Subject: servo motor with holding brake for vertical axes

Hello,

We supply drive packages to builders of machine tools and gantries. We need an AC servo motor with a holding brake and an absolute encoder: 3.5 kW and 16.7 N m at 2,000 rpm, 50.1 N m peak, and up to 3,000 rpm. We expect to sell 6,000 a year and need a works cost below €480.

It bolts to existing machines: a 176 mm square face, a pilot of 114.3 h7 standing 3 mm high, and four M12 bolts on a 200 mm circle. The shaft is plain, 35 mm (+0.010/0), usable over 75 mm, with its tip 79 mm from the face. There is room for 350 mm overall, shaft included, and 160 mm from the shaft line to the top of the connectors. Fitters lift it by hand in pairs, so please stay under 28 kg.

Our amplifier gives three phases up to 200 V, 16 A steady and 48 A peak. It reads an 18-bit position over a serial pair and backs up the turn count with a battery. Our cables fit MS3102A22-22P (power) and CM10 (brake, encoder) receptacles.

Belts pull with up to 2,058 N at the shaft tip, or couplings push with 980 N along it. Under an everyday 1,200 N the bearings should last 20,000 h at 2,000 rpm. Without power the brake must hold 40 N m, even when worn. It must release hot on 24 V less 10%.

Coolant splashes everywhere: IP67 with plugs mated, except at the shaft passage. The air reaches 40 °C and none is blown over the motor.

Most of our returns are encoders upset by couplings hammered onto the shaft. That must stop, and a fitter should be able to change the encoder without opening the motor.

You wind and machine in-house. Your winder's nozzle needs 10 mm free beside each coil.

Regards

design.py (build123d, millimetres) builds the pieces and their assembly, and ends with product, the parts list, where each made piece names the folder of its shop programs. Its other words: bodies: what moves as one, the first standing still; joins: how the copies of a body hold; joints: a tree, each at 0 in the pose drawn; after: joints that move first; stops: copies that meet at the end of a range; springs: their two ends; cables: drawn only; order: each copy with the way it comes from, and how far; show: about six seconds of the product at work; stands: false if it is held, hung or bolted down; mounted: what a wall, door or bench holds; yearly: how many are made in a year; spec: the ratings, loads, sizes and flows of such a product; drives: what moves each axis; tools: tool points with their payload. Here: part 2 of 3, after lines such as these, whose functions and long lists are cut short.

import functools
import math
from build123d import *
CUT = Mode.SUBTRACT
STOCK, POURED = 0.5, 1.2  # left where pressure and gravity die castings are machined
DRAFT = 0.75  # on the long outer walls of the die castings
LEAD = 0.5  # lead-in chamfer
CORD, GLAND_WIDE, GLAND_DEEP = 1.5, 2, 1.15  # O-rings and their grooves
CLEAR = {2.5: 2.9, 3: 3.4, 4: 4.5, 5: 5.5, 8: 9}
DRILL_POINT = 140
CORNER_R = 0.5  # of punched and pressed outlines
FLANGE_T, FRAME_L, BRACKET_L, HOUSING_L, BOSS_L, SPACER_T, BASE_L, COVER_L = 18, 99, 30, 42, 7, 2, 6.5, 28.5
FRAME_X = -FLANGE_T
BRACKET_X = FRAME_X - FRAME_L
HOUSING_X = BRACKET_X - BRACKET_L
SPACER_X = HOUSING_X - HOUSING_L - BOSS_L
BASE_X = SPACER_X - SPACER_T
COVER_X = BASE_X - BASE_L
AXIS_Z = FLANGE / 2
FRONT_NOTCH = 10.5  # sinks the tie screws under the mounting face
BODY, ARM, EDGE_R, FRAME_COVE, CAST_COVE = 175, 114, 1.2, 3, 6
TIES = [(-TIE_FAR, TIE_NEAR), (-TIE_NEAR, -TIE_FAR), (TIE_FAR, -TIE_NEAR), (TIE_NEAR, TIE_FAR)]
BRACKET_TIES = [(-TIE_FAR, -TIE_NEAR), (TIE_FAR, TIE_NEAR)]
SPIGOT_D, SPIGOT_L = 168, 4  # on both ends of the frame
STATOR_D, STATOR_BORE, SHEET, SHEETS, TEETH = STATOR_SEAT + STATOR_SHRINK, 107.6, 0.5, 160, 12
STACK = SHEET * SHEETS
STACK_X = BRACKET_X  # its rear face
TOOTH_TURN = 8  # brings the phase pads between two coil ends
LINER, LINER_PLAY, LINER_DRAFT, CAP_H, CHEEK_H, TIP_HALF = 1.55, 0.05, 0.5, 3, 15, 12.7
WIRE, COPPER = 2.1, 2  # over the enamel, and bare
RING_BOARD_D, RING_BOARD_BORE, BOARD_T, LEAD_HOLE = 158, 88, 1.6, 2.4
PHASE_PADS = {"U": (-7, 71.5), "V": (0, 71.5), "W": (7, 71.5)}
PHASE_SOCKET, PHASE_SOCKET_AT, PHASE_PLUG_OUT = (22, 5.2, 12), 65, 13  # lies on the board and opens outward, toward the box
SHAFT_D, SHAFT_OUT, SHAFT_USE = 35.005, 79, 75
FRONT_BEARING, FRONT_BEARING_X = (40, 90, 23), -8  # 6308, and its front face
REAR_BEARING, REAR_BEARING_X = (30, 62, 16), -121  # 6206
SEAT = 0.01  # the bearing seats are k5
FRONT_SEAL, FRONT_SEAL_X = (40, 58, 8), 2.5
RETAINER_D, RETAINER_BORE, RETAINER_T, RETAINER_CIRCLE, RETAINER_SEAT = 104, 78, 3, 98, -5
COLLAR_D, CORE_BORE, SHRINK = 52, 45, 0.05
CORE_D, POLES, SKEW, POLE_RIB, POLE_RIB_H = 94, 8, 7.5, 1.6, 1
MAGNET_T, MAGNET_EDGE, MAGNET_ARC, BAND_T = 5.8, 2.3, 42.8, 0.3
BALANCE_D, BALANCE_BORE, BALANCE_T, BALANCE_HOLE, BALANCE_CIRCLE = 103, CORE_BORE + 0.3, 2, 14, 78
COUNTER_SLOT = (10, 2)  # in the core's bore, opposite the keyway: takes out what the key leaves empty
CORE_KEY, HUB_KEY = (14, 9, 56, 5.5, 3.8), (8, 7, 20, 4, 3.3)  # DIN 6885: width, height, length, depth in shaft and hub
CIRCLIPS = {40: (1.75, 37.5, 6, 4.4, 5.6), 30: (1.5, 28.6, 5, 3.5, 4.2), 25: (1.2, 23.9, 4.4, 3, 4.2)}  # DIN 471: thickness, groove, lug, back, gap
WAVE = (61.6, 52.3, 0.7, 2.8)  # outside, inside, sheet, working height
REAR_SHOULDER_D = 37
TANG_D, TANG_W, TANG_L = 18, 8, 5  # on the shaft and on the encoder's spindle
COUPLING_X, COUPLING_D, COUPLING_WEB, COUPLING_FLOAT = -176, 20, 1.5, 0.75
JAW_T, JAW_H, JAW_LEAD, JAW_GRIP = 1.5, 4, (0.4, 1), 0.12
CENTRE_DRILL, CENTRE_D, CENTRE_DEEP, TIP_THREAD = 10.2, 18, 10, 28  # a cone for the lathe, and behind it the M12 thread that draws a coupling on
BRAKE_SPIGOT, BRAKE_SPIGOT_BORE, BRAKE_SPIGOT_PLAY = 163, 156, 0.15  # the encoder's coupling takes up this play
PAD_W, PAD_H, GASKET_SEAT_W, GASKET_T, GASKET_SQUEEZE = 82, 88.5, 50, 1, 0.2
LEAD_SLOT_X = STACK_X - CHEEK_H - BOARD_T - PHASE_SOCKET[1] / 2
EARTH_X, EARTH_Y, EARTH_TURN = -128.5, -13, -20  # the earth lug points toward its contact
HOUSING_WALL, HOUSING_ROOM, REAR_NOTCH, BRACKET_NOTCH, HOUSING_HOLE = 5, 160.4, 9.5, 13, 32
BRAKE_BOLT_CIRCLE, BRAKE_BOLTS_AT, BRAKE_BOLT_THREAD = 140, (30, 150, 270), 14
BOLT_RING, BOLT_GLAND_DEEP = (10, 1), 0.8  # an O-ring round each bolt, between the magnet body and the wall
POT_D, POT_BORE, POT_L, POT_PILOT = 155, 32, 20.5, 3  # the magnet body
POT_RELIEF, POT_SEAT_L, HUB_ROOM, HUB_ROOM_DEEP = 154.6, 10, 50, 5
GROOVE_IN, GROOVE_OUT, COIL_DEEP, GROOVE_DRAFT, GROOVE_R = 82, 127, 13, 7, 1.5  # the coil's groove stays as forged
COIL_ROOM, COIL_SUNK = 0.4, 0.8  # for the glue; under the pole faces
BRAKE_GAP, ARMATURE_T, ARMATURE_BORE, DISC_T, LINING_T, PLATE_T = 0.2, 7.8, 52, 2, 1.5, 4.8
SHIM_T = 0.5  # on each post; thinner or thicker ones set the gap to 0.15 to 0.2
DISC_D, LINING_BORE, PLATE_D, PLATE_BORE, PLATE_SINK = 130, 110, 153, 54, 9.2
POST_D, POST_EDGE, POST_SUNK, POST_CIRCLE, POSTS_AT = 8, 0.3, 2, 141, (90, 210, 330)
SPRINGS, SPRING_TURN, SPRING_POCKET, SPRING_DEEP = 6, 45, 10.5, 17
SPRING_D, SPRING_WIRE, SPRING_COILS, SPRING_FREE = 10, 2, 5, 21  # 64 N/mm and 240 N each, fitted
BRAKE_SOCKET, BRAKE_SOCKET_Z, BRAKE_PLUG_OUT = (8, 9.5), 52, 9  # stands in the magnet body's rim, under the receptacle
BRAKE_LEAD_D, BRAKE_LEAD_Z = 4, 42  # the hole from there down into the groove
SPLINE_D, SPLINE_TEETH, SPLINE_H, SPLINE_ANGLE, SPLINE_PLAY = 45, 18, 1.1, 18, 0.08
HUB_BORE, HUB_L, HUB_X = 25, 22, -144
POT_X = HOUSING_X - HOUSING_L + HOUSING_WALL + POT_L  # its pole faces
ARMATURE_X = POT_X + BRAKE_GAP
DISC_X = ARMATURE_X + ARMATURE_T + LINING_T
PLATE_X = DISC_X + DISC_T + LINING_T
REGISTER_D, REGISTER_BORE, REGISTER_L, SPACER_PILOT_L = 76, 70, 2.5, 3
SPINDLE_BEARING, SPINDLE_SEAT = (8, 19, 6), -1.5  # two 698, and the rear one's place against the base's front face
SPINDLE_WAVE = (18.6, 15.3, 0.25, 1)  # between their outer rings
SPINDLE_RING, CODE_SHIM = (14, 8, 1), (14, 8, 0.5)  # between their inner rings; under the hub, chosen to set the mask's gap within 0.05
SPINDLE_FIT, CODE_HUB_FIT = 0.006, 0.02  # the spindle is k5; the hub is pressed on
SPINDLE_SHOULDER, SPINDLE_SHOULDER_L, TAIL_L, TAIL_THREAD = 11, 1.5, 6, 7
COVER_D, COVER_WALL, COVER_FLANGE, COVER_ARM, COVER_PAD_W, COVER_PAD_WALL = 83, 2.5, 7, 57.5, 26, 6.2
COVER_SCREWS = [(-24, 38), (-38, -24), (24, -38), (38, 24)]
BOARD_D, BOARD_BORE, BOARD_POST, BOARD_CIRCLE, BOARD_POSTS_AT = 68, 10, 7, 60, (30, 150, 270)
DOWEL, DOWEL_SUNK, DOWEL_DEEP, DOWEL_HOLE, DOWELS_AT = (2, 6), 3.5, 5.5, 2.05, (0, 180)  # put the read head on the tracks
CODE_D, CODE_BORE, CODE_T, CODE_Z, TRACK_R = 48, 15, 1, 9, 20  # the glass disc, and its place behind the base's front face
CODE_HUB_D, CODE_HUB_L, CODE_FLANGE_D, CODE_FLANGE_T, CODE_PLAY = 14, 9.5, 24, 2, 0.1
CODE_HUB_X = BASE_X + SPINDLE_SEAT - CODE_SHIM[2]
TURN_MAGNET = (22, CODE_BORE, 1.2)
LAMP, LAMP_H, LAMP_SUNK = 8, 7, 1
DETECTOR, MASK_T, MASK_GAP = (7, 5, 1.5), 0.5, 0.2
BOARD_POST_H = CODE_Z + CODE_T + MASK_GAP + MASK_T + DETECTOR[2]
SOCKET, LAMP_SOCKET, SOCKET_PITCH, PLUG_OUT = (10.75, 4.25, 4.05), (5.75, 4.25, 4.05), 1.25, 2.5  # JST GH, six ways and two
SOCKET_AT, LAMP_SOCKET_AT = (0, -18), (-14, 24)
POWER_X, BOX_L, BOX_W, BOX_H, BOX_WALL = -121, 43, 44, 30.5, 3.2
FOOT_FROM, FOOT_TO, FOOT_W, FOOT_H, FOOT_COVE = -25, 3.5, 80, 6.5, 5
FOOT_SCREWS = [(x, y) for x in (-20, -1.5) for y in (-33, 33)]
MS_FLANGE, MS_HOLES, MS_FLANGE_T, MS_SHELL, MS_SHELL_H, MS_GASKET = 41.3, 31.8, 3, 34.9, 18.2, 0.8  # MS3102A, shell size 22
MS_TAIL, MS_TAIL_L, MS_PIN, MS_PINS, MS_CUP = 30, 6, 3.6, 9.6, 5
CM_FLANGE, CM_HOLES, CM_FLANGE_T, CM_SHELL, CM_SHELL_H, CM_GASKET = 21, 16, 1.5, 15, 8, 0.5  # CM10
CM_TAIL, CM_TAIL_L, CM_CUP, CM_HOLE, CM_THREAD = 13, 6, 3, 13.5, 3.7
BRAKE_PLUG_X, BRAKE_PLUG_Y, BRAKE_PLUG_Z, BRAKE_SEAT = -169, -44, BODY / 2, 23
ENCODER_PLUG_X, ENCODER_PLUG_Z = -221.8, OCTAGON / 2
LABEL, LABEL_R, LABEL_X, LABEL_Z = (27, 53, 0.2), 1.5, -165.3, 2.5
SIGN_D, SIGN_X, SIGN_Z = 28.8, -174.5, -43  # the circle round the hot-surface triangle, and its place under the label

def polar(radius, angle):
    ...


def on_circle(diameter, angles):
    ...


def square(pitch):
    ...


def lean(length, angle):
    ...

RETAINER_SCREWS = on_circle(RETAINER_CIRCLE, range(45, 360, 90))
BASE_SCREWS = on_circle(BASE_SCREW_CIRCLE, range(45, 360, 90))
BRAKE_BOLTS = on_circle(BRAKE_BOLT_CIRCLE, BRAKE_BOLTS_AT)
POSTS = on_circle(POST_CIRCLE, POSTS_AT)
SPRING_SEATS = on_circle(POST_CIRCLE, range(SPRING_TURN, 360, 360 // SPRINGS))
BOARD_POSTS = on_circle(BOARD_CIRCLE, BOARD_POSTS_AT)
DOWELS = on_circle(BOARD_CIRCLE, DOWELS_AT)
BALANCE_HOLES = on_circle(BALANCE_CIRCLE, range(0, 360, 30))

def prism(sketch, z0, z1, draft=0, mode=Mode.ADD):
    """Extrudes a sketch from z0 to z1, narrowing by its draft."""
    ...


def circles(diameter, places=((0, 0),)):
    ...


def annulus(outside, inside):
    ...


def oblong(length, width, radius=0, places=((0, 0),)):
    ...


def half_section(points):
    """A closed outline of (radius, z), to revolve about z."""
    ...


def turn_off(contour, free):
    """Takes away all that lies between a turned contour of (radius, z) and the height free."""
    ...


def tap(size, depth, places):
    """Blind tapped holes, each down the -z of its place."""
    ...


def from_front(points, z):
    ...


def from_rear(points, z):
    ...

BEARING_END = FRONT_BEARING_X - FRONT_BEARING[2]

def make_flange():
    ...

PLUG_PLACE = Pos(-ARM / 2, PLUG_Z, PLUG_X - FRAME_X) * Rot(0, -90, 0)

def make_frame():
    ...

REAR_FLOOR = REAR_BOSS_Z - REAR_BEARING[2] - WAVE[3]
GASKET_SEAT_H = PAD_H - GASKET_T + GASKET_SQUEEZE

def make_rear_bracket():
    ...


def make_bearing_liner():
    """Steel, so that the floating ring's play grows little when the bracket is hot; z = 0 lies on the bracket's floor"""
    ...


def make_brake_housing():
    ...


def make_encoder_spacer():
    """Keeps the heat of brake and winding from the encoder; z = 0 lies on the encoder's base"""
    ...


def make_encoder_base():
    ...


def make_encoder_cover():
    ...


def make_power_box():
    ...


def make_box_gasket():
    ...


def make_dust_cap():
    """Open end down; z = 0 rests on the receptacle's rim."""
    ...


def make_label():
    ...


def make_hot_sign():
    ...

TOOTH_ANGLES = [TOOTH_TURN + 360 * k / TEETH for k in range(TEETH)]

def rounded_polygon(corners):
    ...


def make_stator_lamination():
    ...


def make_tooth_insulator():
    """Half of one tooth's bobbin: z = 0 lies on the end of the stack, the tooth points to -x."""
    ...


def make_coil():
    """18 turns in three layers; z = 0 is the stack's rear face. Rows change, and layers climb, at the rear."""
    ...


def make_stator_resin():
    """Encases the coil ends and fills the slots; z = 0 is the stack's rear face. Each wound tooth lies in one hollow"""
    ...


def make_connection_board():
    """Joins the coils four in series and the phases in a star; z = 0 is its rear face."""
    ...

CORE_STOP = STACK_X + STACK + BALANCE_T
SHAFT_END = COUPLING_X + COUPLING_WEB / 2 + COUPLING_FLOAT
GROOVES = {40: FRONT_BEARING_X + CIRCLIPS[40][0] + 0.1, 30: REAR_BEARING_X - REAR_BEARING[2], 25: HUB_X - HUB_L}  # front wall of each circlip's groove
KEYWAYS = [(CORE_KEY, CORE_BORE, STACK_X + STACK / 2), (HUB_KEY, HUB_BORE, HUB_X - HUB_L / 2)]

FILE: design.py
SHAFT_STEPS = [  # diameter, from, to, ground
    (SHAFT_D, SHAFT_OUT, SHAFT_OUT - SHAFT_USE, True),
    (FRONT_BEARING[0] + SEAT, SHAFT_OUT - SHAFT_USE, BEARING_END, True),
    (COLLAR_D, BEARING_END, CORE_STOP, False),
    (CORE_BORE + SHRINK, CORE_STOP, STACK_X - BALANCE_T, True),
    (REAR_SHOULDER_D, STACK_X - BALANCE_T, REAR_BEARING_X, False),
    (REAR_BEARING[0] + SEAT, REAR_BEARING_X, HUB_X, True),
    (HUB_BORE + 3 * SEAT, HUB_X, SHAFT_END + TANG_L, True),
    (TANG_D, SHAFT_END + TANG_L, SHAFT_END, False),
]
REAR_CENTRE, REAR_CENTRE_DRILL, REAR_CENTRE_DEEP = 5.3, 2.5, 5  # DIN 332 A


def shaft_contour(stock=0):
    """(radius, z) from the tip back, with a lead-in on each edge that a ring or seal passes."""
    points, widths = [], [0, *(step[0] for step in SHAFT_STEPS), 0]
    for k, (d, front, back, ground) in enumerate(SHAFT_STEPS):
        r, lead = d / 2 + stock * ground, (1 if d == SHAFT_D else LEAD) + stock * ground
        points += [(r - lead, front), (r, front - lead)] if widths[k] < d else [(r, front)]
        points += [(r, back + lead), (r - lead, back)] if widths[k + 2] < d else [(r, back)]
    return points


def centre_hole(diameter, drill, deep, z, way):
    """Contour of a centre hole in the end at z, from the axis to its mouth; it goes in along way."""
    r, sunk = drill / 2, lean((diameter - drill) / 2, 60)
    return [(0, z + way * (deep + lean(r, 90 - DRILL_POINT / 2))), (r, z + way * deep), (r, z + way * sunk), (diameter / 2, z)]


def tang_flats(end, way):
    """Leaves a tang along x on the end at this z, which runs back along way."""
    prism(oblong(2 * TANG_D, TANG_D, places=[(0, side * (TANG_D + TANG_W) / 2) for side in (1, -1)]), end, end + way * TANG_L, mode=CUT)


def make_shaft():
    """z = 0 is the motor's mounting face; the tip takes a friction coupling on 35 +0.010. The tang is milled with the keyways, and so clocks the encoder to the magnets."""
    with BuildPart() as shaft:
        front, rear = centre_hole(CENTRE_D, CENTRE_DRILL, CENTRE_DEEP, SHAFT_OUT, -1), centre_hole(REAR_CENTRE, REAR_CENTRE_DRILL, REAR_CENTRE_DEEP, SHAFT_END, 1)
        revolve(half_section([*front, *shaft_contour(), *rear[::-1]]), Axis.Z)
        tang_flats(SHAFT_END, 1)
        tap(12, TIP_THREAD, from_front([(0, 0)], SHAFT_OUT))
        for size, z in GROOVES.items():
            prism(annulus(size + 1, CIRCLIPS[size][1]), z, z - CIRCLIPS[size][0] - 0.1, mode=CUT)
        for (width, height, length, depth, _), seat, z in KEYWAYS:
            with BuildSketch(Plane.XZ.offset(depth - seat / 2)):
                with Locations((0, z)):
                    SlotOverall(length, width, rotation=90)
            extrude(amount=-height, mode=CUT)
    return shaft.part


def keyed_bore(bore, key, stock=0):
    width, top = key[0] + 0.04, bore / 2 + key[4]
    with BuildSketch() as sketch:
        Circle(bore / 2 - stock)
        add(oblong(width, top, 0.3, [(0, top / 2)]))
    return sketch.sketch


def core_bore(stock):
    width, top = COUNTER_SLOT[0], CORE_BORE / 2 + COUNTER_SLOT[1]
    return keyed_bore(CORE_BORE, CORE_KEY, stock) + oblong(width, top, CORNER_R, [(0, -top / 2)])


def core_section():
    """The poles stand half the skew off the keyway, so that a core turned end for end gives the other row."""
    with BuildSketch() as sketch:
        Circle(CORE_D / 2)
        with PolarLocations(CORE_D / 2, POLES, start_angle=SKEW / 2 + 180 / POLES):
            RectangleRounded(2 * POLE_RIB_H, POLE_RIB, 0.4)
    return sketch.sketch


def bore_lead(bore, length):
    """Lead-ins at both ends of a bore from z = 0 to length."""
    r = bore / 2
    revolve(half_section([(0, 0), (r + LEAD, 0), (r, LEAD), (r, length - LEAD), (r + LEAD, length), (0, length)]), Axis.Z, mode=CUT)


def make_rotor_core():
    with BuildPart() as core:
        prism(core_section(), 0, STACK / 2)
        prism(core_bore(0.3), 0, STACK / 2, mode=CUT)
        bore_lead(CORE_BORE, STACK / 2)
    return core.part


def make_magnet():
    """Crowned, for a sine-shaped field; it lies on +x of its core."""
    seat, half = CORE_D / 2 + 0.02, MAGNET_ARC / 2
    with BuildPart() as magnet:
        with BuildSketch():
            with BuildLine():
                under = ThreePointArc(polar(seat, -half), (seat, 0), polar(seat, half))
                crown = ThreePointArc(polar(seat + MAGNET_EDGE, -half), (CORE_D / 2 + MAGNET_T, 0), polar(seat + MAGNET_EDGE, half))
                Line(under @ 0, crown @ 0)
                Line(under @ 1, crown @ 1)
            make_face()
        extrude(amount=STACK / 2, dir=(0, 0, 1))
    return magnet.part


def flat_ring(outside, inside, thickness, hole=0, holes=()):
    with BuildPart() as ring:
        prism(annulus(outside, inside), 0, thickness)
        if holes:
            prism(circles(hole, holes), 0, thickness, mode=CUT)
    return ring.part


def make_magnet_band():
    return flat_ring(CORE_D + 2 * (MAGNET_T + BAND_T), CORE_D + 2 * MAGNET_T, STACK)


def make_balance_ring():
    """Its holes take the balancing putty: up to 110 g mm a ring."""
    return flat_ring(BALANCE_D, BALANCE_BORE, BALANCE_T, BALANCE_HOLE, BALANCE_HOLES)


def make_bearing_retainer():
    return flat_ring(RETAINER_D, RETAINER_BORE, RETAINER_T, 3, RETAINER_SCREWS)


# ---- Brake
def coil_groove(top, room=0):
    """From the outer pole to the inner one, up to the height top, with this room at both walls."""
    wall = [(lean(z, GROOVE_DRAFT) - room, z) for z in (top, -COIL_DEEP)]
    return [(GROOVE_OUT / 2 + out, z) for out, z in wall] + [(GROOVE_IN / 2 - out, z) for out, z in wall[::-1]]


POT_RIM = [(POT_RELIEF / 2 - LEAD, 0), (POT_RELIEF / 2, -LEAD), (POT_RELIEF / 2, POT_SEAT_L + LEAD - POT_L), (POT_D / 2, POT_SEAT_L - POT_L)]
POT_HUB_ROOM = [(HUB_ROOM / 2 + LEAD, 0), (HUB_ROOM / 2, -LEAD), (HUB_ROOM / 2, -HUB_ROOM_DEEP), (POT_BORE / 2, -HUB_ROOM_DEEP)]
POT_BACK = [(POT_BORE / 2, LEAD - POT_L), (POT_BORE / 2 + LEAD, -POT_L), (POT_D / 2 - LEAD, -POT_L), (POT_D / 2, LEAD - POT_L)]
POST_THREAD = 9
BRAKE_SOCKET_AT = (BRAKE_PLUG_Y, BRAKE_PLUG_X - POT_X)
POST_L = PLATE_X - SHIM_T - POT_X + POST_SUNK
BOLT_GLAND = BOLT_RING[0] + 2 * BOLT_RING[1]
POT_HOLDS = on_circle(BRAKE_BOLT_CIRCLE, [a + 37.5 for a in BRAKE_BOLTS_AT])  # screw it to the mill's plate
POST_SEAT, POST_WAY = POST_D + 0.1, POST_D + 0.2


def make_magnet_body():
    """z = 0 is its pole faces."""
    with BuildPart() as pot:
        revolve(half_section(POT_RIM[::-1] + coil_groove(0) + POT_HUB_ROOM + POT_BACK), Axis.Z)
        fillet(pot.edges().filter_by_position(Axis.Z, -COIL_DEEP - 0.1, -COIL_DEEP + 0.1).filter_by(GeomType.CIRCLE), GROOVE_R)
        prism(circles(SPRING_POCKET, SPRING_SEATS), 0, -SPRING_DEEP, mode=CUT)
        prism(circles(POST_SEAT, POSTS), 0, -POST_SUNK, mode=CUT)
        tap(4, POST_THREAD, from_front(POSTS, 0))
        prism(circles(BOLT_GLAND, BRAKE_BOLTS), -POT_L, BOLT_GLAND_DEEP - POT_L, mode=CUT)
        prism(circles(CLEAR[5], POT_HOLDS), 0, -POT_L, mode=CUT)
        tap(8, BRAKE_BOLT_THREAD, from_rear(BRAKE_BOLTS, -POT_L))
        for size, floor in ((BRAKE_SOCKET[0], BRAKE_SOCKET_Z), (BRAKE_LEAD_D, BRAKE_LEAD_Z)):
            with BuildSketch(Plane.XZ.offset(-floor)):
                add(circles(size, [BRAKE_SOCKET_AT]))
            extrude(amount=-POT_D / 2, mode=CUT)
    return pot.part


def make_brake_coil():
    """650 turns; z = 0 is the pole faces."""
    with BuildPart() as coil:
        revolve(half_section(coil_groove(-COIL_SUNK, COIL_ROOM)), Axis.Z)
        fillet(coil.edges().filter_by(GeomType.CIRCLE), GROOVE_R)
    return coil.part


def make_brake_spring():
    return flat_ring(SPRING_D, SPRING_D - 2 * SPRING_WIRE, SPRING_DEEP + BRAKE_GAP)


def make_brake_post():
    r, bore = POST_D / 2, CLEAR[4] / 2
    with BuildPart() as post:
        revolve(half_section([(bore, 0), (r - POST_EDGE, 0), (r, POST_EDGE), (r, POST_L - POST_EDGE), (r - POST_EDGE, POST_L), (bore, POST_L)]), Axis.Z)
    return post.part


def make_armature():
    """Its three open slots slide on the posts, which take the torque."""
    with BuildPart() as armature:
        with BuildSketch():
            add(annulus(POT_D, ARMATURE_BORE))
            with PolarLocations(POST_CIRCLE / 2 + POST_D, len(POSTS), start_angle=POSTS_AT[0]):
                SlotCenterToCenter(2 * POST_D, POST_WAY, mode=CUT)
        extrude(amount=ARMATURE_T)
    return armature.part


def make_brake_plate():
    with BuildPart() as plate:
        add(flat_ring(PLATE_D, PLATE_BORE, PLATE_T))
        with Locations(*from_front(POSTS, PLATE_T)):
            CounterSinkHole(CLEAR[4] / 2, PLATE_SINK / 2, counter_sink_angle=90)
    return plate.part


def spline_corners(inside, outside, play):
    """Straight-flanked teeth between two diameters; play widens each flank."""
    half, corners = math.pi * SPLINE_D / SPLINE_TEETH / 4 + play, []
    for k in range(SPLINE_TEETH):
        for d, side in ((inside, -1), (outside, -1), (outside, 1), (inside, 1)):
            x, y = d / 2, side * (half + lean((SPLINE_D - d) / 2, SPLINE_ANGLE))
            corners.append(polar(x, 360 * k / SPLINE_TEETH + math.degrees(math.asin(y / x))))
    return corners


HUB_SPLINE = spline_corners(SPLINE_D - 2 * SPLINE_H - 0.8, SPLINE_D + 2 * SPLINE_H, -SPLINE_PLAY)
DISC_SPLINE = spline_corners(SPLINE_D - 2 * SPLINE_H, SPLINE_D + 2 * SPLINE_H + 0.8, 0)
HUB_LEAD = [(SPLINE_D / 2 + 2, 5), (SPLINE_D / 2 - 3.5, -0.5)]  # picks the released disc up wherever it lies between the posts


def make_brake_hub():
    with BuildPart() as hub:
        prism(rounded_polygon(HUB_SPLINE), 0, HUB_L)
        prism(keyed_bore(HUB_BORE, HUB_KEY, 0.3), 0, HUB_L, mode=CUT)
        bore_lead(HUB_BORE, HUB_L)
        turn_off(HUB_LEAD, -1)
    return hub.part


def make_brake_disc():
    with BuildPart() as disc:
        prism(circles(DISC_D), 0, DISC_T)
        prism(rounded_polygon(DISC_SPLINE), 0, DISC_T, mode=CUT)
    return disc.part


def make_brake_lining():
    """A resin-bonded friction compound with a static friction of 0.4 or more, pressed like bakelite"""
    return flat_ring(DISC_D, LINING_BORE, LINING_T)


# ---- Encoder. Hub and board are built with z toward the cover
CODE_SEAT, CODE_PILOT_R, SPINDLE_R = CODE_HUB_X - BASE_X + CODE_Z, (CODE_BORE - CODE_PLAY) / 2, (SPINDLE_BEARING[0] + SPINDLE_FIT) / 2
CODE_HUB_R = SPINDLE_R - CODE_HUB_FIT / 2
CODE_HUB_OUTSIDE = [(CODE_HUB_D / 2 - 0.3, 0), (CODE_HUB_D / 2, 0.3), (CODE_HUB_D / 2, CODE_SEAT - CODE_FLANGE_T), (CODE_FLANGE_D / 2, CODE_SEAT - CODE_FLANGE_T), (CODE_FLANGE_D / 2, CODE_SEAT),
                    (CODE_PILOT_R, CODE_SEAT), (CODE_PILOT_R, CODE_HUB_L - 0.3), (CODE_PILOT_R - 0.3, CODE_HUB_L)]
CODE_HUB_BORE = [(CODE_HUB_R + 0.3, 0), (CODE_HUB_R, 0.3), (CODE_HUB_R, TAIL_L + 0.5), (CLEAR[4] / 2, TAIL_L + 0.5)]
SPINDLE_X = BASE_X + SPINDLE_SEAT + 2 * SPINDLE_BEARING[2] + SPINDLE_RING[2]  # its shoulder
SPINDLE_TIP, SPINDLE_END = COUPLING_X - COUPLING_WEB / 2 - COUPLING_FLOAT - SPINDLE_X, CODE_HUB_X - TAIL_L - SPINDLE_X


def spindle_contour(stock=0):
    """(radius, z) from the hub's end to the tang's."""
    r, shoulder, head = SPINDLE_R + stock, SPINDLE_SHOULDER / 2, TANG_D / 2
    return [(r - 0.3 - stock, SPINDLE_END), (r, SPINDLE_END + 0.3 + stock), (r, 0), (shoulder, 0), (shoulder, SPINDLE_SHOULDER_L), (head, SPINDLE_SHOULDER_L),
            (head, SPINDLE_TIP - LEAD), (head - LEAD, SPINDLE_TIP)]


def make_encoder_spindle():
    """Carries the disc in the encoder's own two bearings, so that no load on the shaft moves it; z = 0 is its shoulder."""
    with BuildPart() as spindle:
        revolve(half_section([(0, SPINDLE_END), *spindle_contour(), (0, SPINDLE_TIP)]), Axis.Z)
        tang_flats(SPINDLE_TIP, -1)
        tap(4, TAIL_THREAD, from_rear([(0, 0)], SPINDLE_END))
    return spindle.part


def make_encoder_coupling(stock=0):
    """The middle of an Oldham coupling, z = 0 in its web: two pairs of sprung jaws grip the greased tangs without backlash, and slide as the shaft moves."""
    slot, root, tip = (TANG_W - JAW_GRIP) / 2, COUPLING_WEB / 2, COUPLING_WEB / 2 + JAW_H
    mouth = tip - JAW_LEAD[1] * (1 + stock / JAW_LEAD[0])
    with BuildPart() as jaws:
        with BuildSketch(Plane.YZ):
            Polygon((slot - stock, root), (slot + JAW_T, root), (slot + JAW_T - 0.1, tip), (slot + JAW_LEAD[0], tip), (slot - stock, mouth), align=None)
            mirror(about=Plane.YZ)
        extrude(amount=COUPLING_D, both=True)
        prism(circles(COUPLING_D), root, tip, 1, Mode.INTERSECT)
    with BuildPart() as coupling:
        prism(circles(COUPLING_D), -root, root)
        add([jaws.part, jaws.part.moved(Rot(180, 0, 90))])
    return coupling.part


def make_encoder_hub():
    with BuildPart() as hub:
        revolve(half_section([*CODE_HUB_OUTSIDE, (CLEAR[4] / 2, CODE_HUB_L), *CODE_HUB_BORE[::-1]]), Axis.Z)
    return hub.part


def make_code_disc():
    return flat_ring(CODE_D, CODE_BORE, CODE_T)


def make_light_source():
    with BuildPart() as lamp:
        prism(oblong(LAMP, LAMP, 1), 0, LAMP_H - 1.5)
        prism(circles(LAMP - 2), LAMP_H - 1.5, LAMP_H, 30)
    return lamp.part


def make_detector():
    with BuildPart() as detector:
        prism(oblong(DETECTOR[1], DETECTOR[0]), 0, DETECTOR[2])
    return detector.part


def make_mask():
    with BuildPart() as mask:
        prism(oblong(DETECTOR[1] - 1, DETECTOR[0] - 1), 0, MASK_T)
    return mask.part


BOARD_HOLES = [(x, -y) for x, y in BOARD_POSTS]


def make_encoder_board():
    with BuildPart() as board:
        add(flat_ring(BOARD_D, BOARD_BORE, BOARD_T, 3.2, BOARD_HOLES))
        prism(circles(DOWEL_HOLE, DOWELS), 0, BOARD_T, mode=CUT)
    return board.part


# ---- Plugs and sockets inside the motor. Both have z = 0 at the socket's foot
SOCKET_WALL, SOCKET_FLOOR = 0.6, 1.5


def plug_section(sizes):
    """A rib off the middle keys it."""
    length, width, _ = sizes
    return oblong(length - 2 * SOCKET_WALL, width - 2 * SOCKET_WALL) + oblong(length / 10, width / 2, places=[(length / 6, width / 4)])


def socket_body(sizes):
    with BuildPart() as socket:
        prism(oblong(*sizes[:2]), 0, sizes[2])
        prism(plug_section(sizes), SOCKET_FLOOR, sizes[2], mode=CUT)
    return socket.part


def plug_body(sizes, out):
    with BuildPart() as plug:
        prism(plug_section(sizes), SOCKET_FLOOR, sizes[2] + out)
    return plug.part


def make_phase_socket():
    """Its pins point to +y, into the connection board."""
    with BuildPart() as socket:
        add(socket_body(PHASE_SOCKET))
        with BuildSketch(Plane.XZ.offset(-PHASE_SOCKET[1] / 2)):
            add(circles(WIRE, [(x, y - PHASE_SOCKET_AT) for x, y in PHASE_PADS.values()]))
        extrude(amount=-BOARD_T)
    return socket.part


def brake_plug_section():
    """A flat keys it."""
    across = BRAKE_SOCKET[0] - 3 * SOCKET_WALL
    return circles(across) - oblong(across, 1.6, places=[(0, across / 2)])


def make_brake_socket():
    with BuildPart() as socket:
        prism(circles(BRAKE_SOCKET[0] - 0.1), 0, BRAKE_SOCKET[1])
        prism(brake_plug_section(), SOCKET_FLOOR, BRAKE_SOCKET[1], mode=CUT)
    return socket.part


def make_brake_plug():
    with BuildPart() as plug:
        prism(brake_plug_section(), SOCKET_FLOOR, BRAKE_SOCKET[1] + BRAKE_PLUG_OUT)
    return plug.part


# ---- Receptacles: z = 0 is the underside of the flange
MS_FLOOR = MS_FLANGE_T + 3
MS_CONTACTS = dict(zip("DCBA", square(MS_PINS)))  # insert 22-22 of MIL-STD-1651: seen on the pins, A to D run clockwise from the key at +x
BRAKE_PINS = [(0, -2.5), (0, 2.5)]
ENCODER_PINS = [(x, y) for x, row in ((-2.6, (-2.4, 0, 2.4)), (0, (-3.6, -1.2, 1.2, 3.6)), (2.6, (-2.4, 0, 2.4))) for y in row]


def make_power_receptacle():
    top = MS_FLANGE_T + MS_SHELL_H
    with BuildPart() as shell:
        prism(oblong(MS_FLANGE, MS_FLANGE, 4), 0, MS_FLANGE_T)
        prism(circles(MS_SHELL - 1.6), MS_FLANGE_T, MS_FLANGE_T + 3)
        prism(circles(MS_SHELL), MS_FLANGE_T + 3, top)  # 1 3/8-18 UNEF for the plug's coupling nut
        chamfer(shell.edges().group_by(Axis.Z)[-1], 0.6)
        prism(circles(MS_TAIL), 0, -MS_TAIL_L)
        prism(circles(MS_SHELL - 4.4), top, MS_FLOOR, mode=CUT)
        prism(oblong(3, 2, places=[(MS_SHELL / 2 - 2.4, 0)]), MS_FLOOR, top - 1.5)  # keys the plug
        prism(circles(CLEAR[3], square(MS_HOLES)), 0, MS_FLANGE_T, mode=CUT)
        prism(circles(MS_PIN, square(MS_PINS)), -MS_TAIL_L, top, mode=CUT)
    return shell.part


def make_power_pin():
    with BuildPart() as pin:
        prism(circles(MS_PIN), -MS_TAIL_L - MS_CUP, MS_FLANGE_T + MS_SHELL_H - 1.5)
        fillet(pin.edges().group_by(Axis.Z)[-1], MS_PIN / 2 - 0.2)
    return pin.part


def small_receptacle(pins):
    top = CM_FLANGE_T + CM_SHELL_H
    with BuildPart() as shell:
        prism(oblong(CM_FLANGE, CM_FLANGE, 2.5), 0, CM_FLANGE_T)
        prism(circles(CM_SHELL), 0, top)
        chamfer(shell.edges().group_by(Axis.Z)[-1], 0.3)
        prism(circles(CM_TAIL), 0, -CM_TAIL_L)
        prism(circles(CM_SHELL - 2.4), top, CM_FLANGE_T + 1, mode=CUT)
        prism(oblong(1.6, 1.4, places=[(CM_SHELL / 2 - 1.4, 0)]), CM_FLANGE_T + 1, top - 1)  # keys the plug
        prism(circles(1, pins), -CM_TAIL_L - CM_CUP, top - 1.5)
        prism(circles(CLEAR[2.5], square(CM_HOLES)), 0, CM_FLANGE_T, mode=CUT)
    return shell.part


def make_brake_receptacle():
    return small_receptacle(BRAKE_PINS)


def make_encoder_receptacle():
    return small_receptacle(ENCODER_PINS)


def flange_gasket(side, pitch, hole, bore, gap):
    """A fifth thicker than the gap that it fills from z = 0."""
    with BuildPart() as gasket:
        with BuildSketch(Plane.XY.offset(gap / 2)):
            RectangleRounded(side, side, side / 10)
            add(circles(hole, square(pitch)), mode=CUT)
            Circle(bore / 2, mode=CUT)
        extrude(amount=0.6 * gap, both=True)
    return gasket.part


LUG_T, LUG_REACH, LUG_BARREL, LUG_BEND = 0.8, 7.5, 10, 45
LUG_MOUTH = Pos(0, LUG_REACH) * Rot(LUG_BEND - 90, 0, 0) * Pos(0, 0, LUG_BARREL)


def make_earth_lug():
    """A ring terminal with its barrel bent up"""
    with BuildPart() as lug:
        with BuildSketch(Plane(LUG_MOUTH)):
            Circle(4.6 / 2)
        extrude(amount=-2 * LUG_BARREL)
        split(bisect_by=Plane.XY)
        prism(circles(7.6), 0, LUG_T)
        prism(oblong(4.4, LUG_REACH, places=[(0, LUG_REACH / 2)]), 0, LUG_T)
        prism(circles(4.3), 0, LUG_T, mode=CUT)
    return lug.part


# ---- Standard parts
CAP_HEADS = {3: (5.5, 2.5), 4: (7, 3), 5: (8.5, 4), 8: (13, 6)}  # ISO 4762: head, key
PAN_HEADS = {2.5: (5, 2.1), 3: (5.6, 2.4)}  # ISO 7045: head, height
LOCK_WASHERS = {3: (5.6, 1), 4: (7, 1.2), 5: (8.8, 1.6), 8: (12.7, 2)}  # DIN 7980: outside, thickness
SUNK_HEAD = 8.96  # ISO 10642, M4
SEAL_WASHER, BOLT_WASHER, GAP_SHIM = (7.5, 3.6, 1), (14, 8, 1), (8, 4, SHIM_T)  # outside, inside, thickness


def shank(size, length):
    tip = min(0.12 * size, 0.6)
    return [(0, -length), (size / 2 - tip, -length), (size / 2, tip - length), (size / 2, 0)]


def hexagon(flats):
    with BuildSketch() as sketch:
        RegularPolygon(flats / 2, 6, major_radius=False)
    return sketch.sketch


def cap_screw(size, length):
    head, key = CAP_HEADS[size]
    with BuildPart() as screw:
        revolve(half_section([*shank(size, length), (head / 2, 0), (head / 2, 0.9 * size), (head / 2 - 0.09 * size, size), (0, size)]), Axis.Z)
        prism(hexagon(key), size, 0.45 * size, mode=CUT)
    return screw.part


def domed_screw(size, length, head, height, rim, crown):
    with BuildPart() as screw:
        with BuildSketch(Plane.XZ):
            with BuildLine():
                Polyline((crown / 2, height), (0, height), *shank(size, length), (head / 2, 0), (head / 2, rim))
                RadiusArc((crown / 2, height), (head / 2, rim), 0.55 * head)
            make_face()
        revolve(axis=Axis.Z)
    return screw.part


def pan_screw(size, length):
    head, height = PAN_HEADS[size]
    with BuildPart() as screw:
        add(domed_screw(size, length, head, height, 0.45 * height, 0.57 * head))
        for length, width in ((0.55, 0.14), (0.14, 0.55)):
            prism(oblong(length * head, width * head), height, 0.4 * height, mode=CUT)
    return screw.part


def button_screw(length):
    """ISO 7380, M5."""
    with BuildPart() as screw:
        add(domed_screw(5, length, 9.5, 2.75, 0.4, 3.8))
        prism(hexagon(3), 2.75, 1.1, mode=CUT)
    return screw.part


def countersunk_screw(length):
    """ISO 10642, M4; z = 0 is the top of its head."""
    with BuildPart() as screw:
        revolve(half_section([*shank(4, length)[:-1], (2, 2 - SUNK_HEAD / 2), (SUNK_HEAD / 2, 0), (0, 0)]), Axis.Z)
        prism(hexagon(2.5), 0, -1.8, mode=CUT)
    return screw.part


def lock_washer(size):
    outside, thickness = LOCK_WASHERS[size]
    with BuildPart() as washer:
        prism(annulus(outside, size + 0.1), 0, thickness)
        with Locations(Location((outside / 2, 0, thickness / 2), (30, 0, 0))):
            Box(outside / 2, 0.12 * thickness + 0.1, 4 * thickness, mode=CUT)
    return washer.part


def o_ring(bore, cord=CORD):
    with BuildPart() as ring:
        Torus((bore + cord) / 2, cord / 2)
    return ring.part


def bearing_ring(sizes, inner):
    """The outer ring is drawn with the seals and the balls' track, which runs in the inner ring's groove; both stand on z = 0."""
    bore, outside, width = sizes
    r0, r1, edge = bore / 2, outside / 2, outside / 60
    land, rim = r0 + 0.32 * (r1 - r0), r1 - 0.22 * (r1 - r0)
    points = [(r0, edge), (r0 + edge, 0), (land, 0)] if inner else [(land + 0.1, 0.8), (rim, 0.8), (rim, 0), (r1 - edge, 0), (r1, edge)]
    with BuildPart() as ring:
        revolve(half_section(points + [(r, width - z) for r, z in points[::-1]]), Axis.Z)
        with Locations((0, 0, width / 2)):
            Torus((r0 + r1) / 2, 0.3 * (r1 - r0) + 0.03 * inner, mode=CUT if inner else Mode.ADD)
    return ring.part

def shaft_seal(sizes):
    """DIN 3760 A: the air side lies on z = 0."""
    r, room, width = sizes[0] / 2, (sizes[1] - sizes[0]) / 2, sizes[2]
    case = [(0.93, 0), (1, 0.1), (1, 0.9), (0.93, 1), (0.76, 1), (0.72, 0.95), (0.72, 0.28)]
    lip = [(0.3, 0.28), (0.25, 0.42), (0.3, 0.56), (0.3, 0.76), (0.36, 0.8), (0.36, 0.88), (0.3, 0.95), (0.23, 0.95), (0, 0.72), (0.205, 0.28), (0.22, 0)]
    with BuildPart() as seal:
        revolve(half_section([(r + a * room, b * width) for a, b in case] + [(r + a * width, b * width) for a, b in lip]), Axis.Z)
    return seal.part


def circlip(size):
    thickness, groove, lug, back, gap = CIRCLIPS[size]
    inner, across = groove / 2, gap / 2 + 0.42 * lug
    with BuildPart() as ring:
        with BuildSketch():
            with Locations((0, 0.2 * back)):
                Circle(inner + 0.8 * back)
            with Locations((-across, -0.6 * inner), (across, -0.6 * inner)):
                Rectangle(0.84 * lug, inner + lug, align=(Align.CENTER, Align.MAX))
            Circle(inner + lug, mode=Mode.INTERSECT)
            Circle(inner, mode=CUT)
            Rectangle(gap, inner + 2 * lug, align=(Align.CENTER, Align.MAX), mode=CUT)
            down = math.sqrt((inner + 0.58 * lug) ** 2 - across**2)
            add(circles(0.42 * lug, [(-across, -down), (across, -down)]), mode=CUT)
        extrude(amount=thickness)
    return ring.part


def parallel_key(sizes):
    width, height, length = sizes[:3]
    with BuildPart() as key:
        with BuildSketch():
            SlotOverall(length, width)
        extrude(amount=height)
        chamfer(key.edges().filter_by(Plane.XY), width / 28)
    return key.part


def dowel_pin(diameter, length):
    with BuildPart() as pin:
        prism(circles(diameter), 0, length)
        chamfer(pin.edges().filter_by(GeomType.CIRCLE), diameter / 10)
    return pin.part


def wave_washer(outside, inside, sheet, high):
    """At its working height."""
    wave = (high - sheet) / 2
    rims = [Edge.make_spline([(*polar(d / 2, a), wave + wave * math.cos(math.radians(3 * a))) for a in range(0, 360, 10)], periodic=True) for d in (inside, outside)]
    with BuildPart() as washer:
        extrude(Face.make_surface_from_curves(*rims), amount=sheet, dir=(0, 0, 1))
    return washer.part


# ---- Places in the motor
SHAFT_LINE = Plane((0, 0, AXIS_Z), x_dir=(0, 1, 0), z_dir=(1, 0, 0)).location


def at(x, place=(0, 0), turn=0):
    """On or beside the shaft line at x, the piece's z toward the shaft's tip."""
    return SHAFT_LINE * Pos(*place, x) * Rot(0, 0, turn)


def back(x, place=(0, 0), turn=0):
    """The same, the piece's z toward the encoder."""
    return at(x, place, turn) * Rot(180, 0, 0)


def on_top(x, y, height, place=(0, 0)):
    return Pos(x + place[0], y + place[1], AXIS_Z + height)


def washer_t(size):
    return LOCK_WASHERS[size][1]


MS_Z = PAD_H + BOX_H + MS_GASKET
CM_SEATS = [(BRAKE_PLUG_X, BRAKE_PLUG_Y, BRAKE_PLUG_Z), (ENCODER_PLUG_X, 0, ENCODER_PLUG_Z)]
BRAKE_PLUG, ENCODER_PLUG = [(x, y, z + CM_GASKET) for x, y, z in CM_SEATS]
HOUSING_BACK = HOUSING_X - HOUSING_L
RING_BOARD_X = STACK_X - CHEEK_H - BOARD_T
BOARD_X = BASE_X - BOARD_POST_H
SPINDLE_BEARINGS_X = (SPINDLE_X, SPINDLE_X - SPINDLE_BEARING[2] - SPINDLE_RING[2])  # their front faces
PHASE_PLACE = on_top(LEAD_SLOT_X, 0, PHASE_SOCKET_AT) * Rot(0, 0, -90)
EARTH_PLACE = on_top(EARTH_X, EARTH_Y, GASKET_SEAT_H) * Rot(0, 0, EARTH_TURN)
BRAKE_SOCKET_PLACE = on_top(BRAKE_PLUG_X, BRAKE_PLUG_Y, BRAKE_SOCKET_Z)
POLE_ANGLES = [360 * k / POLES for k in range(POLES)]
O_RING_IN = GLAND_DEEP / 2
LABEL_PLACE, SIGN_PLACE = [Pos(x, lean(HOUSING_X + POURED - x, DRAFT) - BODY / 2, AXIS_Z + z) * Rot(0, 0, -DRAFT) * Rot(90, 0, 0)
                           for x, z in ((LABEL_X, LABEL_Z), (SIGN_X, SIGN_Z))]

if __name__ == "__main__":
    lamination, insulator, coil, core, magnet = make_stator_lamination(), make_tooth_insulator(), make_coil(), make_rotor_core(), make_magnet()
    balance_ring, spring, post, lining, pin, cap = make_balance_ring(), make_brake_spring(), make_brake_post(), make_brake_lining(), make_power_pin(), make_dust_cap()
    washer = {size: lock_washer(size) for size in LOCK_WASHERS}
    screw = {sizes: cap_screw(*sizes) for sizes in ((8, 25), (8, 50), (8, 80), (8, 20), (5, 14), (4, 16), (4, 10), (4, 8), (3, 30))}
    pan = {sizes: pan_screw(*sizes) for sizes in ((3, 14), (3, 10), (3, 8), (2.5, 5))}
    plate_screw, dowel = countersunk_screw(25), dowel_pin(*DOWEL)
    spindle_inner, spindle_outer = bearing_ring(SPINDLE_BEARING, True), bearing_ring(SPINDLE_BEARING, False)
    seal_washer, bolt_washer, shim = (flat_ring(*sizes) for sizes in (SEAL_WASHER, BOLT_WASHER, GAP_SHIM))
    frame_ring, encoder_ring, bolt_ring = o_ring(SPIGOT_D), o_ring(REGISTER_D), o_ring(*BOLT_RING)
    small_gasket = flange_gasket(CM_FLANGE, CM_HOLES, CLEAR[2.5], CM_HOLE, CM_GASKET)
    assembly = Compound(children=[
        at(FRAME_X) * make_frame(),  # Frame-1
        at(0) * make_flange(),  # Flange-1
        at(BRACKET_X) * make_rear_bracket(),  # Rear bracket-1
        at(HOUSING_X) * make_brake_housing(),  # Brake housing-1
        at(BASE_X) * make_encoder_spacer(),  # Encoder spacer-1
        at(BASE_X) * make_encoder_base(),  # Encoder base-1
        at(COVER_X) * make_encoder_cover(),  # Encoder cover-1
        on_top(POWER_X, 0, PAD_H) * make_power_box(),  # Power box-1
        on_top(POWER_X, 0, GASKET_SEAT_H - GASKET_SQUEEZE / 2) * make_box_gasket(),  # Box gasket-1
        LABEL_PLACE * make_label(),  # Label-1
        SIGN_PLACE * make_hot_sign(),  # Hot sign-1
        *[at(STACK_X + STACK - SHEET * (k + 1), turn=TOOTH_TURN) * lamination for k in range(SHEETS)],  # Stator lamination
        *[at(STACK_X + STACK, turn=a) * insulator for a in TOOTH_ANGLES],  # Tooth insulator
        *[back(STACK_X, turn=a) * insulator for a in TOOTH_ANGLES],  # Tooth insulator
        *[at(STACK_X, turn=a) * coil for a in TOOTH_ANGLES],  # Coil
        at(RING_BOARD_X) * make_connection_board(),  # Connection board-1
        at(STACK_X, turn=TOOTH_TURN) * make_stator_resin(),  # Stator resin-1
        PHASE_PLACE * make_phase_socket(),  # Phase socket-1
        PHASE_PLACE * plug_body(PHASE_SOCKET, PHASE_PLUG_OUT),  # Phase plug-1
        at(0) * make_shaft(),  # Shaft-1
        on_top(KEYWAYS[0][2], 0, CORE_BORE / 2 - CORE_KEY[3]) * parallel_key(CORE_KEY),  # Core key-1
        on_top(KEYWAYS[1][2], 0, HUB_BORE / 2 - HUB_KEY[3]) * parallel_key(HUB_KEY),  # Hub key-1
        at(STACK_X + STACK / 2) * core,  # Rotor core-1
        back(STACK_X + STACK / 2, turn=180) * core,  # Rotor core-2
        *[at(STACK_X + STACK / 2, turn=a + SKEW / 2) * magnet for a in POLE_ANGLES],  # Magnet
        *[at(STACK_X, turn=a - SKEW / 2) * magnet for a in POLE_ANGLES],  # Magnet
        at(STACK_X) * make_magnet_band(),  # Magnet band-1
        *[at(x) * balance_ring for x in (STACK_X + STACK, STACK_X - BALANCE_T)],  # Balance ring
        back(FRONT_BEARING_X) * bearing_ring(FRONT_BEARING, True),  # Front bearing inner-1
        back(FRONT_BEARING_X) * bearing_ring(FRONT_BEARING, False),  # Front bearing outer-1
        back(REAR_BEARING_X) * bearing_ring(REAR_BEARING, True),  # Rear bearing inner-1
        back(REAR_BEARING_X) * bearing_ring(REAR_BEARING, False),  # Rear bearing outer-1
        at(FRONT_BEARING_X) * circlip(40),  # Front circlip-1
        back(GROOVES[30]) * circlip(30),  # Rear circlip-1
        back(GROOVES[25]) * circlip(25),  # Hub circlip-1
        back(BEARING_END) * make_bearing_retainer(),  # Bearing retainer-1
        at(BRACKET_X + REAR_FLOOR) * make_bearing_liner(),  # Bearing liner-1
        at(BRACKET_X + REAR_FLOOR) * wave_washer(*WAVE),  # Wave washer-1
        back(FRONT_SEAL_X) * shaft_seal(FRONT_SEAL),  # Front seal-1
        *[at(x) * frame_ring for x in (FRAME_X + O_RING_IN, BRACKET_X - O_RING_IN)],  # Frame O-ring
        at(HOUSING_X - O_RING_IN) * o_ring(BRAKE_SPIGOT),  # Housing O-ring-1
        *[at(x) * encoder_ring for x in (SPACER_X + O_RING_IN, COVER_X - O_RING_IN)],  # Encoder O-ring
        at(POT_X) * make_magnet_body(),  # Magnet body-1
        at(POT_X) * make_brake_coil(),  # Brake coil-1
        BRAKE_SOCKET_PLACE * make_brake_socket(),  # Brake socket-1
        BRAKE_SOCKET_PLACE * make_brake_plug(),  # Brake plug-1
        *[at(POT_X - POT_L + BOLT_GLAND_DEEP / 2, p) * bolt_ring for p in BRAKE_BOLTS],  # Bolt O-ring
        *[at(POT_X - SPRING_DEEP, p) * spring for p in SPRING_SEATS],  # Brake spring
        *[at(POT_X - POST_SUNK, p) * post for p in POSTS],  # Brake post
        *[back(PLATE_X, p) * shim for p in POSTS],  # Gap shim
        at(ARMATURE_X) * make_armature(),  # Armature-1
        at(DISC_X) * make_brake_disc(),  # Brake disc-1
        *[at(x) * lining for x in (DISC_X - LINING_T, DISC_X + DISC_T)],  # Brake lining
        at(PLATE_X) * make_brake_plate(),  # Brake plate-1
        at(HUB_X - HUB_L) * make_brake_hub(),  # Brake hub-1
        at(COUPLING_X) * make_encoder_coupling(),  # Encoder coupling-1
        at(SPINDLE_X, turn=90) * make_encoder_spindle(),  # Encoder spindle-1
        *[back(x) * spindle_inner for x in SPINDLE_BEARINGS_X],  # Spindle bearing inner
        *[back(x) * spindle_outer for x in SPINDLE_BEARINGS_X],  # Spindle bearing outer
        at(SPINDLE_BEARINGS_X[1]) * flat_ring(*SPINDLE_RING),  # Spindle ring-1
        at(SPINDLE_BEARINGS_X[1]) * wave_washer(*SPINDLE_WAVE),  # Spindle wave washer-1
        at(CODE_HUB_X) * flat_ring(*CODE_SHIM),  # Code shim-1
        back(CODE_HUB_X) * make_encoder_hub(),  # Encoder hub-1
        back(BASE_X - CODE_Z) * make_code_disc(),  # Code disc-1
        back(BASE_X - CODE_Z - CODE_T) * flat_ring(*TURN_MAGNET),  # Turn magnet-1
        *[back(BOARD_X + DOWEL_SUNK, p) * dowel for p in DOWELS],  # Board dowel
        back(BASE_X + LAMP_SUNK, (0, TRACK_R)) * make_light_source(),  # Light source-1
        at(BOARD_X, (0, TRACK_R)) * make_detector(),  # Detector-1
        at(BOARD_X + DETECTOR[2], (0, TRACK_R)) * make_mask(),  # Mask-1
        back(BOARD_X) * make_encoder_board(),  # Encoder board-1
        back(BOARD_X - BOARD_T, SOCKET_AT) * socket_body(SOCKET),  # Board socket-1
        back(BOARD_X - BOARD_T, SOCKET_AT) * plug_body(SOCKET, PLUG_OUT),  # Board plug-1
        back(BOARD_X - BOARD_T, LAMP_SOCKET_AT) * socket_body(LAMP_SOCKET),  # Lamp socket-1
        back(BOARD_X - BOARD_T, LAMP_SOCKET_AT) * plug_body(LAMP_SOCKET, PLUG_OUT),  # Lamp plug-1
        on_top(POWER_X, 0, MS_Z) * make_power_receptacle(),  # Power receptacle-1
        *[on_top(POWER_X, 0, MS_Z, p) * pin for p in square(MS_PINS)],  # Power pin
        on_top(POWER_X, 0, MS_Z - MS_GASKET) * flange_gasket(MS_FLANGE, MS_HOLES, CLEAR[3], MS_TAIL + 1, MS_GASKET),  # Power gasket-1
        on_top(*BRAKE_PLUG) * make_brake_receptacle(),  # Brake receptacle-1
        on_top(*ENCODER_PLUG) * make_encoder_receptacle(),  # Encoder receptacle-1
        *[on_top(*seat) * small_gasket for seat in CM_SEATS],  # Small gasket
        *[on_top(x, y, z + CM_FLANGE_T + CM_SHELL_H) * cap for x, y, z in (BRAKE_PLUG, ENCODER_PLUG)],  # Dust cap
        EARTH_PLACE * make_earth_lug(),  # Earth lug-1
        *[at(washer_t(8) - FRONT_NOTCH, p) * screw[8, 25] for p in TIES],  # Flange screw
        *[back(HOUSING_X - washer_t(8), p) * screw[8, 50] for p in BRACKET_TIES],  # Bracket screw
        *[back(HOUSING_BACK + REAR_NOTCH - washer_t(8), p) * screw[8, 80] for p in TIES],  # Housing screw
        *[back(HOUSING_BACK - BOLT_WASHER[2] - washer_t(8), p) * screw[8, 20] for p in BRAKE_BOLTS],  # Brake screw
        *[at(-FRONT_NOTCH, p) * washer[8] for p in TIES],  # M8 washer
        *[back(HOUSING_X, p) * washer[8] for p in BRACKET_TIES],  # M8 washer
        *[back(HOUSING_BACK + REAR_NOTCH, p) * washer[8] for p in TIES],  # M8 washer
        *[back(HOUSING_BACK - BOLT_WASHER[2], p) * washer[8] for p in BRAKE_BOLTS],  # M8 washer
        *[back(HOUSING_BACK, p) * bolt_washer for p in BRAKE_BOLTS],  # Bolt washer
        *[at(RETAINER_SEAT, p) * seal_washer for p in RETAINER_SCREWS],  # Sealing washer
        *[at(RETAINER_SEAT + SEAL_WASHER[2], p) * screw[3, 30] for p in RETAINER_SCREWS],  # Retainer screw
        *[at(PLATE_X + PLATE_T - (PLATE_SINK - SUNK_HEAD) / 2, p) * plate_screw for p in POSTS],  # Plate screw
        at(FRAME_X) * PLUG_PLACE * button_screw(6),  # Port plug-1
        *[back(COVER_X - washer_t(4), p) * screw[4, 16] for p in BASE_SCREWS],  # Base screw
        *[back(COVER_X, p) * washer[4] for p in BASE_SCREWS],  # M4 washer
        on_top(EARTH_X, EARTH_Y, GASKET_SEAT_H + LUG_T) * washer[4],  # M4 washer
        on_top(EARTH_X, EARTH_Y, GASKET_SEAT_H + LUG_T + washer_t(4)) * screw[4, 8],  # Earth screw-1
        back(CODE_HUB_X - CODE_HUB_L) * washer[4],  # M4 washer
        back(CODE_HUB_X - CODE_HUB_L - washer_t(4)) * screw[4, 10],  # Hub screw-1
        *[back(BOARD_X - BOARD_T, p) * pan[3, 8] for p in BOARD_POSTS],  # Board screw
        *[back(COVER_X - COVER_FLANGE - washer_t(3), p) * pan[3, 14] for p in COVER_SCREWS],  # Cover screw
        *[back(COVER_X - COVER_FLANGE, p) * washer[3] for p in COVER_SCREWS],  # M3 washer
        *[on_top(POWER_X, 0, PAD_H + FOOT_H + washer_t(5), p) * screw[5, 14] for p in FOOT_SCREWS],  # Box screw
        *[on_top(POWER_X, 0, PAD_H + FOOT_H, p) * washer[5] for p in FOOT_SCREWS],  # M5 washer
        *[on_top(POWER_X, 0, MS_Z + MS_FLANGE_T, p) * pan[3, 10] for p in square(MS_HOLES)],  # Power screw
        *[on_top(x, y, z + CM_FLANGE_T, p) * pan[2.5, 5] for x, y, z in (BRAKE_PLUG, ENCODER_PLUG) for p in square(CM_HOLES)],  # Receptacle screw
    ])


# ---- The product
def made(name, material, finish, **more):
    return {name: {"folder": name.lower().replace(" ", "_"), "material": material, "finish": finish, **more}}


def bought(name, what, material=None, finish=None, **more):
    return {name: {"bought": what, **({"material": material} if material else {}), **({"finish": finish} if finish else {}), **more}}


def copies(name, first, last):
    return [f"{name}-{k}" for k in range(first, last + 1)]


FRONT, REAR, TOP, NEAR = [1, 0, 0], [-1, 0, 0], [0, 0, 1], [0, -1, 0]


def put(what, way, travel):
    return {"put": [what] if isinstance(what, str) else what, "from": way, "travel": travel}


def point(x, place):
    return [x, place[0], AXIS_Z + place[1]]


def cable(d, colour, *through):
    return {"d": d, "finish": f"{colour} plastic", "through": [["stator", list(p), list(way)] for p, way in through]}


BLACK, BRIGHT = "#17171a paint", "bright steel"
MS_NAME = "MS3102A22-22P panel receptacle, 4 contacts, 46 A 500 V"
BEARING_6308, BEARING_6206 = "ball bearing 6308-2RS C3, 40 x 90 x 23", "ball bearing 6206-2RS C3, 30 x 62 x 16"  # C3 leaves clearance on the tight seats
BEARING_698 = "ball bearing 698-2RS C3, 8 x 19 x 6, class P5"
DETECTOR_NAME = "optical absolute encoder sensor, 18 bits, 3.3 V, to 110 C, with its mask"
PIECES = {
    **made("Frame", "aluminium 6063-T6", BLACK),
    **made("Flange", "aluminium A356", BLACK),
    **made("Rear bracket", "aluminium A356", BLACK),
    **made("Brake housing", "aluminium A356", BLACK),
    **made("Encoder spacer", "PPS-GF40", "#1c1c1e plastic"),
    **made("Encoder base", "aluminium A380", BLACK),
    **made("Encoder cover", "aluminium A380", "#26282b paint"),
    **made("Power box", "aluminium A380", BLACK),
    **made("Box gasket", "rubber NBR", "black rubber"),
    **made("Label", "PET", "white plastic"),
    **made("Dust cap", "LDPE", "#d42a1e plastic", flexible=True),
    **made("Stator lamination", "electrical steel M400-50A", "grey steel"),
    **made("Tooth insulator", "PBT-GF30 V0", "#e4dcc0 plastic"),
    **made("Coil", "copper", "copper", flexible=True),  # annealed enamelled wire
    **made("Connection board", "FR4", "green"),
    **made("Shaft", "steel C45", BRIGHT),
    **made("Rotor core", "sintered steel", "grey steel"),
    **made("Balance ring", "brass C260", "brass"),
    **made("Bearing retainer", "mild steel S235", "zinc steel"),
    **made("Bearing liner", "steel C45", BRIGHT),
    **made("Magnet body", "mild steel S235", "zinc steel"),
    **made("Brake spring", "spring steel", "blackened steel"),
    **made("Brake post", "free-cutting steel 11SMnPb30", "zinc steel"),
    **made("Armature", "mild steel S235", "blackened steel"),
    **made("Brake disc", "steel C45", "blackened steel"),
    **made("Brake lining", "bakelite", "#5a4632 plastic"),
    **made("Brake plate", "mild steel S235", "blackened steel"),
    **made("Brake hub", "sintered steel", "grey steel"),
    **made("Encoder coupling", "PPSU", "#c9a45c plastic", flexible=True),
    **made("Encoder spindle", "stainless steel 303", "stainless steel"),
    **made("Encoder hub", "aluminium 6061-T6", "aluminium"),
    **made("Encoder board", "FR4", "green"),
    **bought("Magnet", "sintered NdFeB arc magnet N45SH, 36 x 40 x 5.8, nickel-plated", "NdFeB", "nickel", grams=51),
    **bought("Magnet band", "glass yarn banding tape with epoxy, 0.3 thick", "glass fibre", "#d8cf9a plastic", grams=14, flexible=True),
    **bought("Stator resin", "alumina-filled epoxy potting resin, class F", "epoxy", "#2b2b2b plastic", grams=650),
    **bought("Phase socket", "keyed right-angle blade socket for boards, 3 poles at 7, 30 A 600 V, to 150 C", "PA6", "white plastic", grams=4),
    **bought("Phase plug", "keyed latching blade plug with crimp contacts, 3 poles at 7, 30 A 600 V, to 150 C", "PA6", "white plastic", grams=4),
    **bought("Core key", "parallel key DIN6885 A 14 x 9 x 56, steel C45", "steel C45", BRIGHT, grams=52),
    **bought("Hub key", "parallel key DIN6885 A 8 x 7 x 20, steel C45", "steel C45", BRIGHT, grams=8),
    **bought("Front bearing inner", BEARING_6308, "bearing steel 100Cr6", BRIGHT, grams=190),
    **bought("Front bearing outer", BEARING_6308, "bearing steel 100Cr6", BRIGHT, grams=450),
    **bought("Rear bearing inner", BEARING_6206, "bearing steel 100Cr6", BRIGHT, grams=65),
    **bought("Rear bearing outer", BEARING_6206, "bearing steel 100Cr6", BRIGHT, grams=135),
    **bought("Spindle bearing inner", BEARING_698, "bearing steel 100Cr6", BRIGHT, grams=2),
    **bought("Spindle bearing outer", BEARING_698, "bearing steel 100Cr6", BRIGHT, grams=5),
    **bought("Front circlip", "shaft circlip DIN 471 40 x 1.75, groove 37.5 x 1.85", "spring steel", "blackened spring steel", grams=6, flexible=True),
    **bought("Rear circlip", "shaft circlip DIN 471 30 x 1.5, groove 28.6 x 1.6", "spring steel", "blackened spring steel", grams=3.3, flexible=True),
    **bought("Hub circlip", "shaft circlip DIN 471 25 x 1.2, groove 23.9 x 1.3", "spring steel", "blackened spring steel", grams=1.9, flexible=True),
    **bought("Wave washer", "wave spring washer for bearing 6206, 61.6 x 52.3 x 0.7, 4.5 high free, 120 N at 2.8", "spring steel", BRIGHT, grams=4.6),
    **bought("Spindle wave washer", "wave spring washer for bearing 626, 18.6 x 15.3 x 0.25, 25 N", "spring steel", BRIGHT, grams=0.2),
    **bought("Front seal", "rotary shaft seal 40 x 58 x 8, type A, fkm", "rubber FKM", "black rubber", grams=18),
    **bought("Frame O-ring", f"ORING {SPIGOT_D}x{CORD}"),
    **bought("Housing O-ring", f"ORING {BRAKE_SPIGOT}x{CORD}"),
    **bought("Encoder O-ring", f"ORING {REGISTER_D}x{CORD}"),
    **bought("Bolt O-ring", "ORING {}x{}".format(*BOLT_RING)),
    **bought("Brake coil", "brake coil 24 V DC 34 W, 17 ohm, class F, taped", "copper", "copper", grams=405),
    **bought("Brake socket", "keyed round socket with crimp contacts, 2 poles, 5 A, to 150 C", "PA6", "white plastic", grams=0.5),
    **bought("Brake plug", "keyed round plug with crimp contacts, 2 poles, 5 A, to 150 C", "PA6", "white plastic", grams=0.6),
    **bought("Code disc", "chrome-on-glass encoder code disc, 48 mm, 18 bits", "glass", "clear", grams=4),
    **bought("Turn magnet", "bonded NdFeB ring magnet 22 x 15 x 1.2, two poles across", "NdFeB", "black plastic", grams=1.5),
    **bought("Light source", "collimated infrared LED 850 nm 20 mA, to 125 C, in its holder", "PC", "black plastic", grams=1),
    **bought("Detector", DETECTOR_NAME, "epoxy", "black plastic", grams=0.2),
    **bought("Mask", DETECTOR_NAME, "glass", "clear", grams=0.1),
    **bought("Board socket", "JST GH board socket BM06B-GHS-TBT, 6 ways, 1 A, to 105 C", "PA6", "white plastic", grams=0.3),
    **bought("Board plug", "JST GH plug GHR-06V-S with crimp contacts, 1 A, to 105 C", "PA6", "white plastic", grams=0.2),
    **bought("Lamp socket", "JST GH board socket BM02B-GHS-TBT, 2 ways, 1 A, to 105 C", "PA6", "white plastic", grams=0.15),
    **bought("Lamp plug", "JST GH plug GHR-02V-S with crimp contacts, 1 A, to 105 C", "PA6", "white plastic", grams=0.1),
    **bought("Board dowel", "ISO2338 {}x{}".format(*DOWEL), finish=BRIGHT),
    **bought("Power receptacle", MS_NAME, "aluminium", "#33373a paint", grams=45),
    **bought("Power pin", MS_NAME, "brass", "silver", grams=3),
    **bought("Power gasket", "flange gasket for MS shell size 22, nitrile", "rubber NBR", "black rubber", grams=1),
    **bought("Brake receptacle", "CM10-R2P panel receptacle, 2 contacts, 5 A 200 V", "zinc", "nickel", grams=14),
    **bought("Encoder receptacle", "CM10-R10P panel receptacle, 10 contacts, 3 A 200 V", "zinc", "nickel", grams=14),
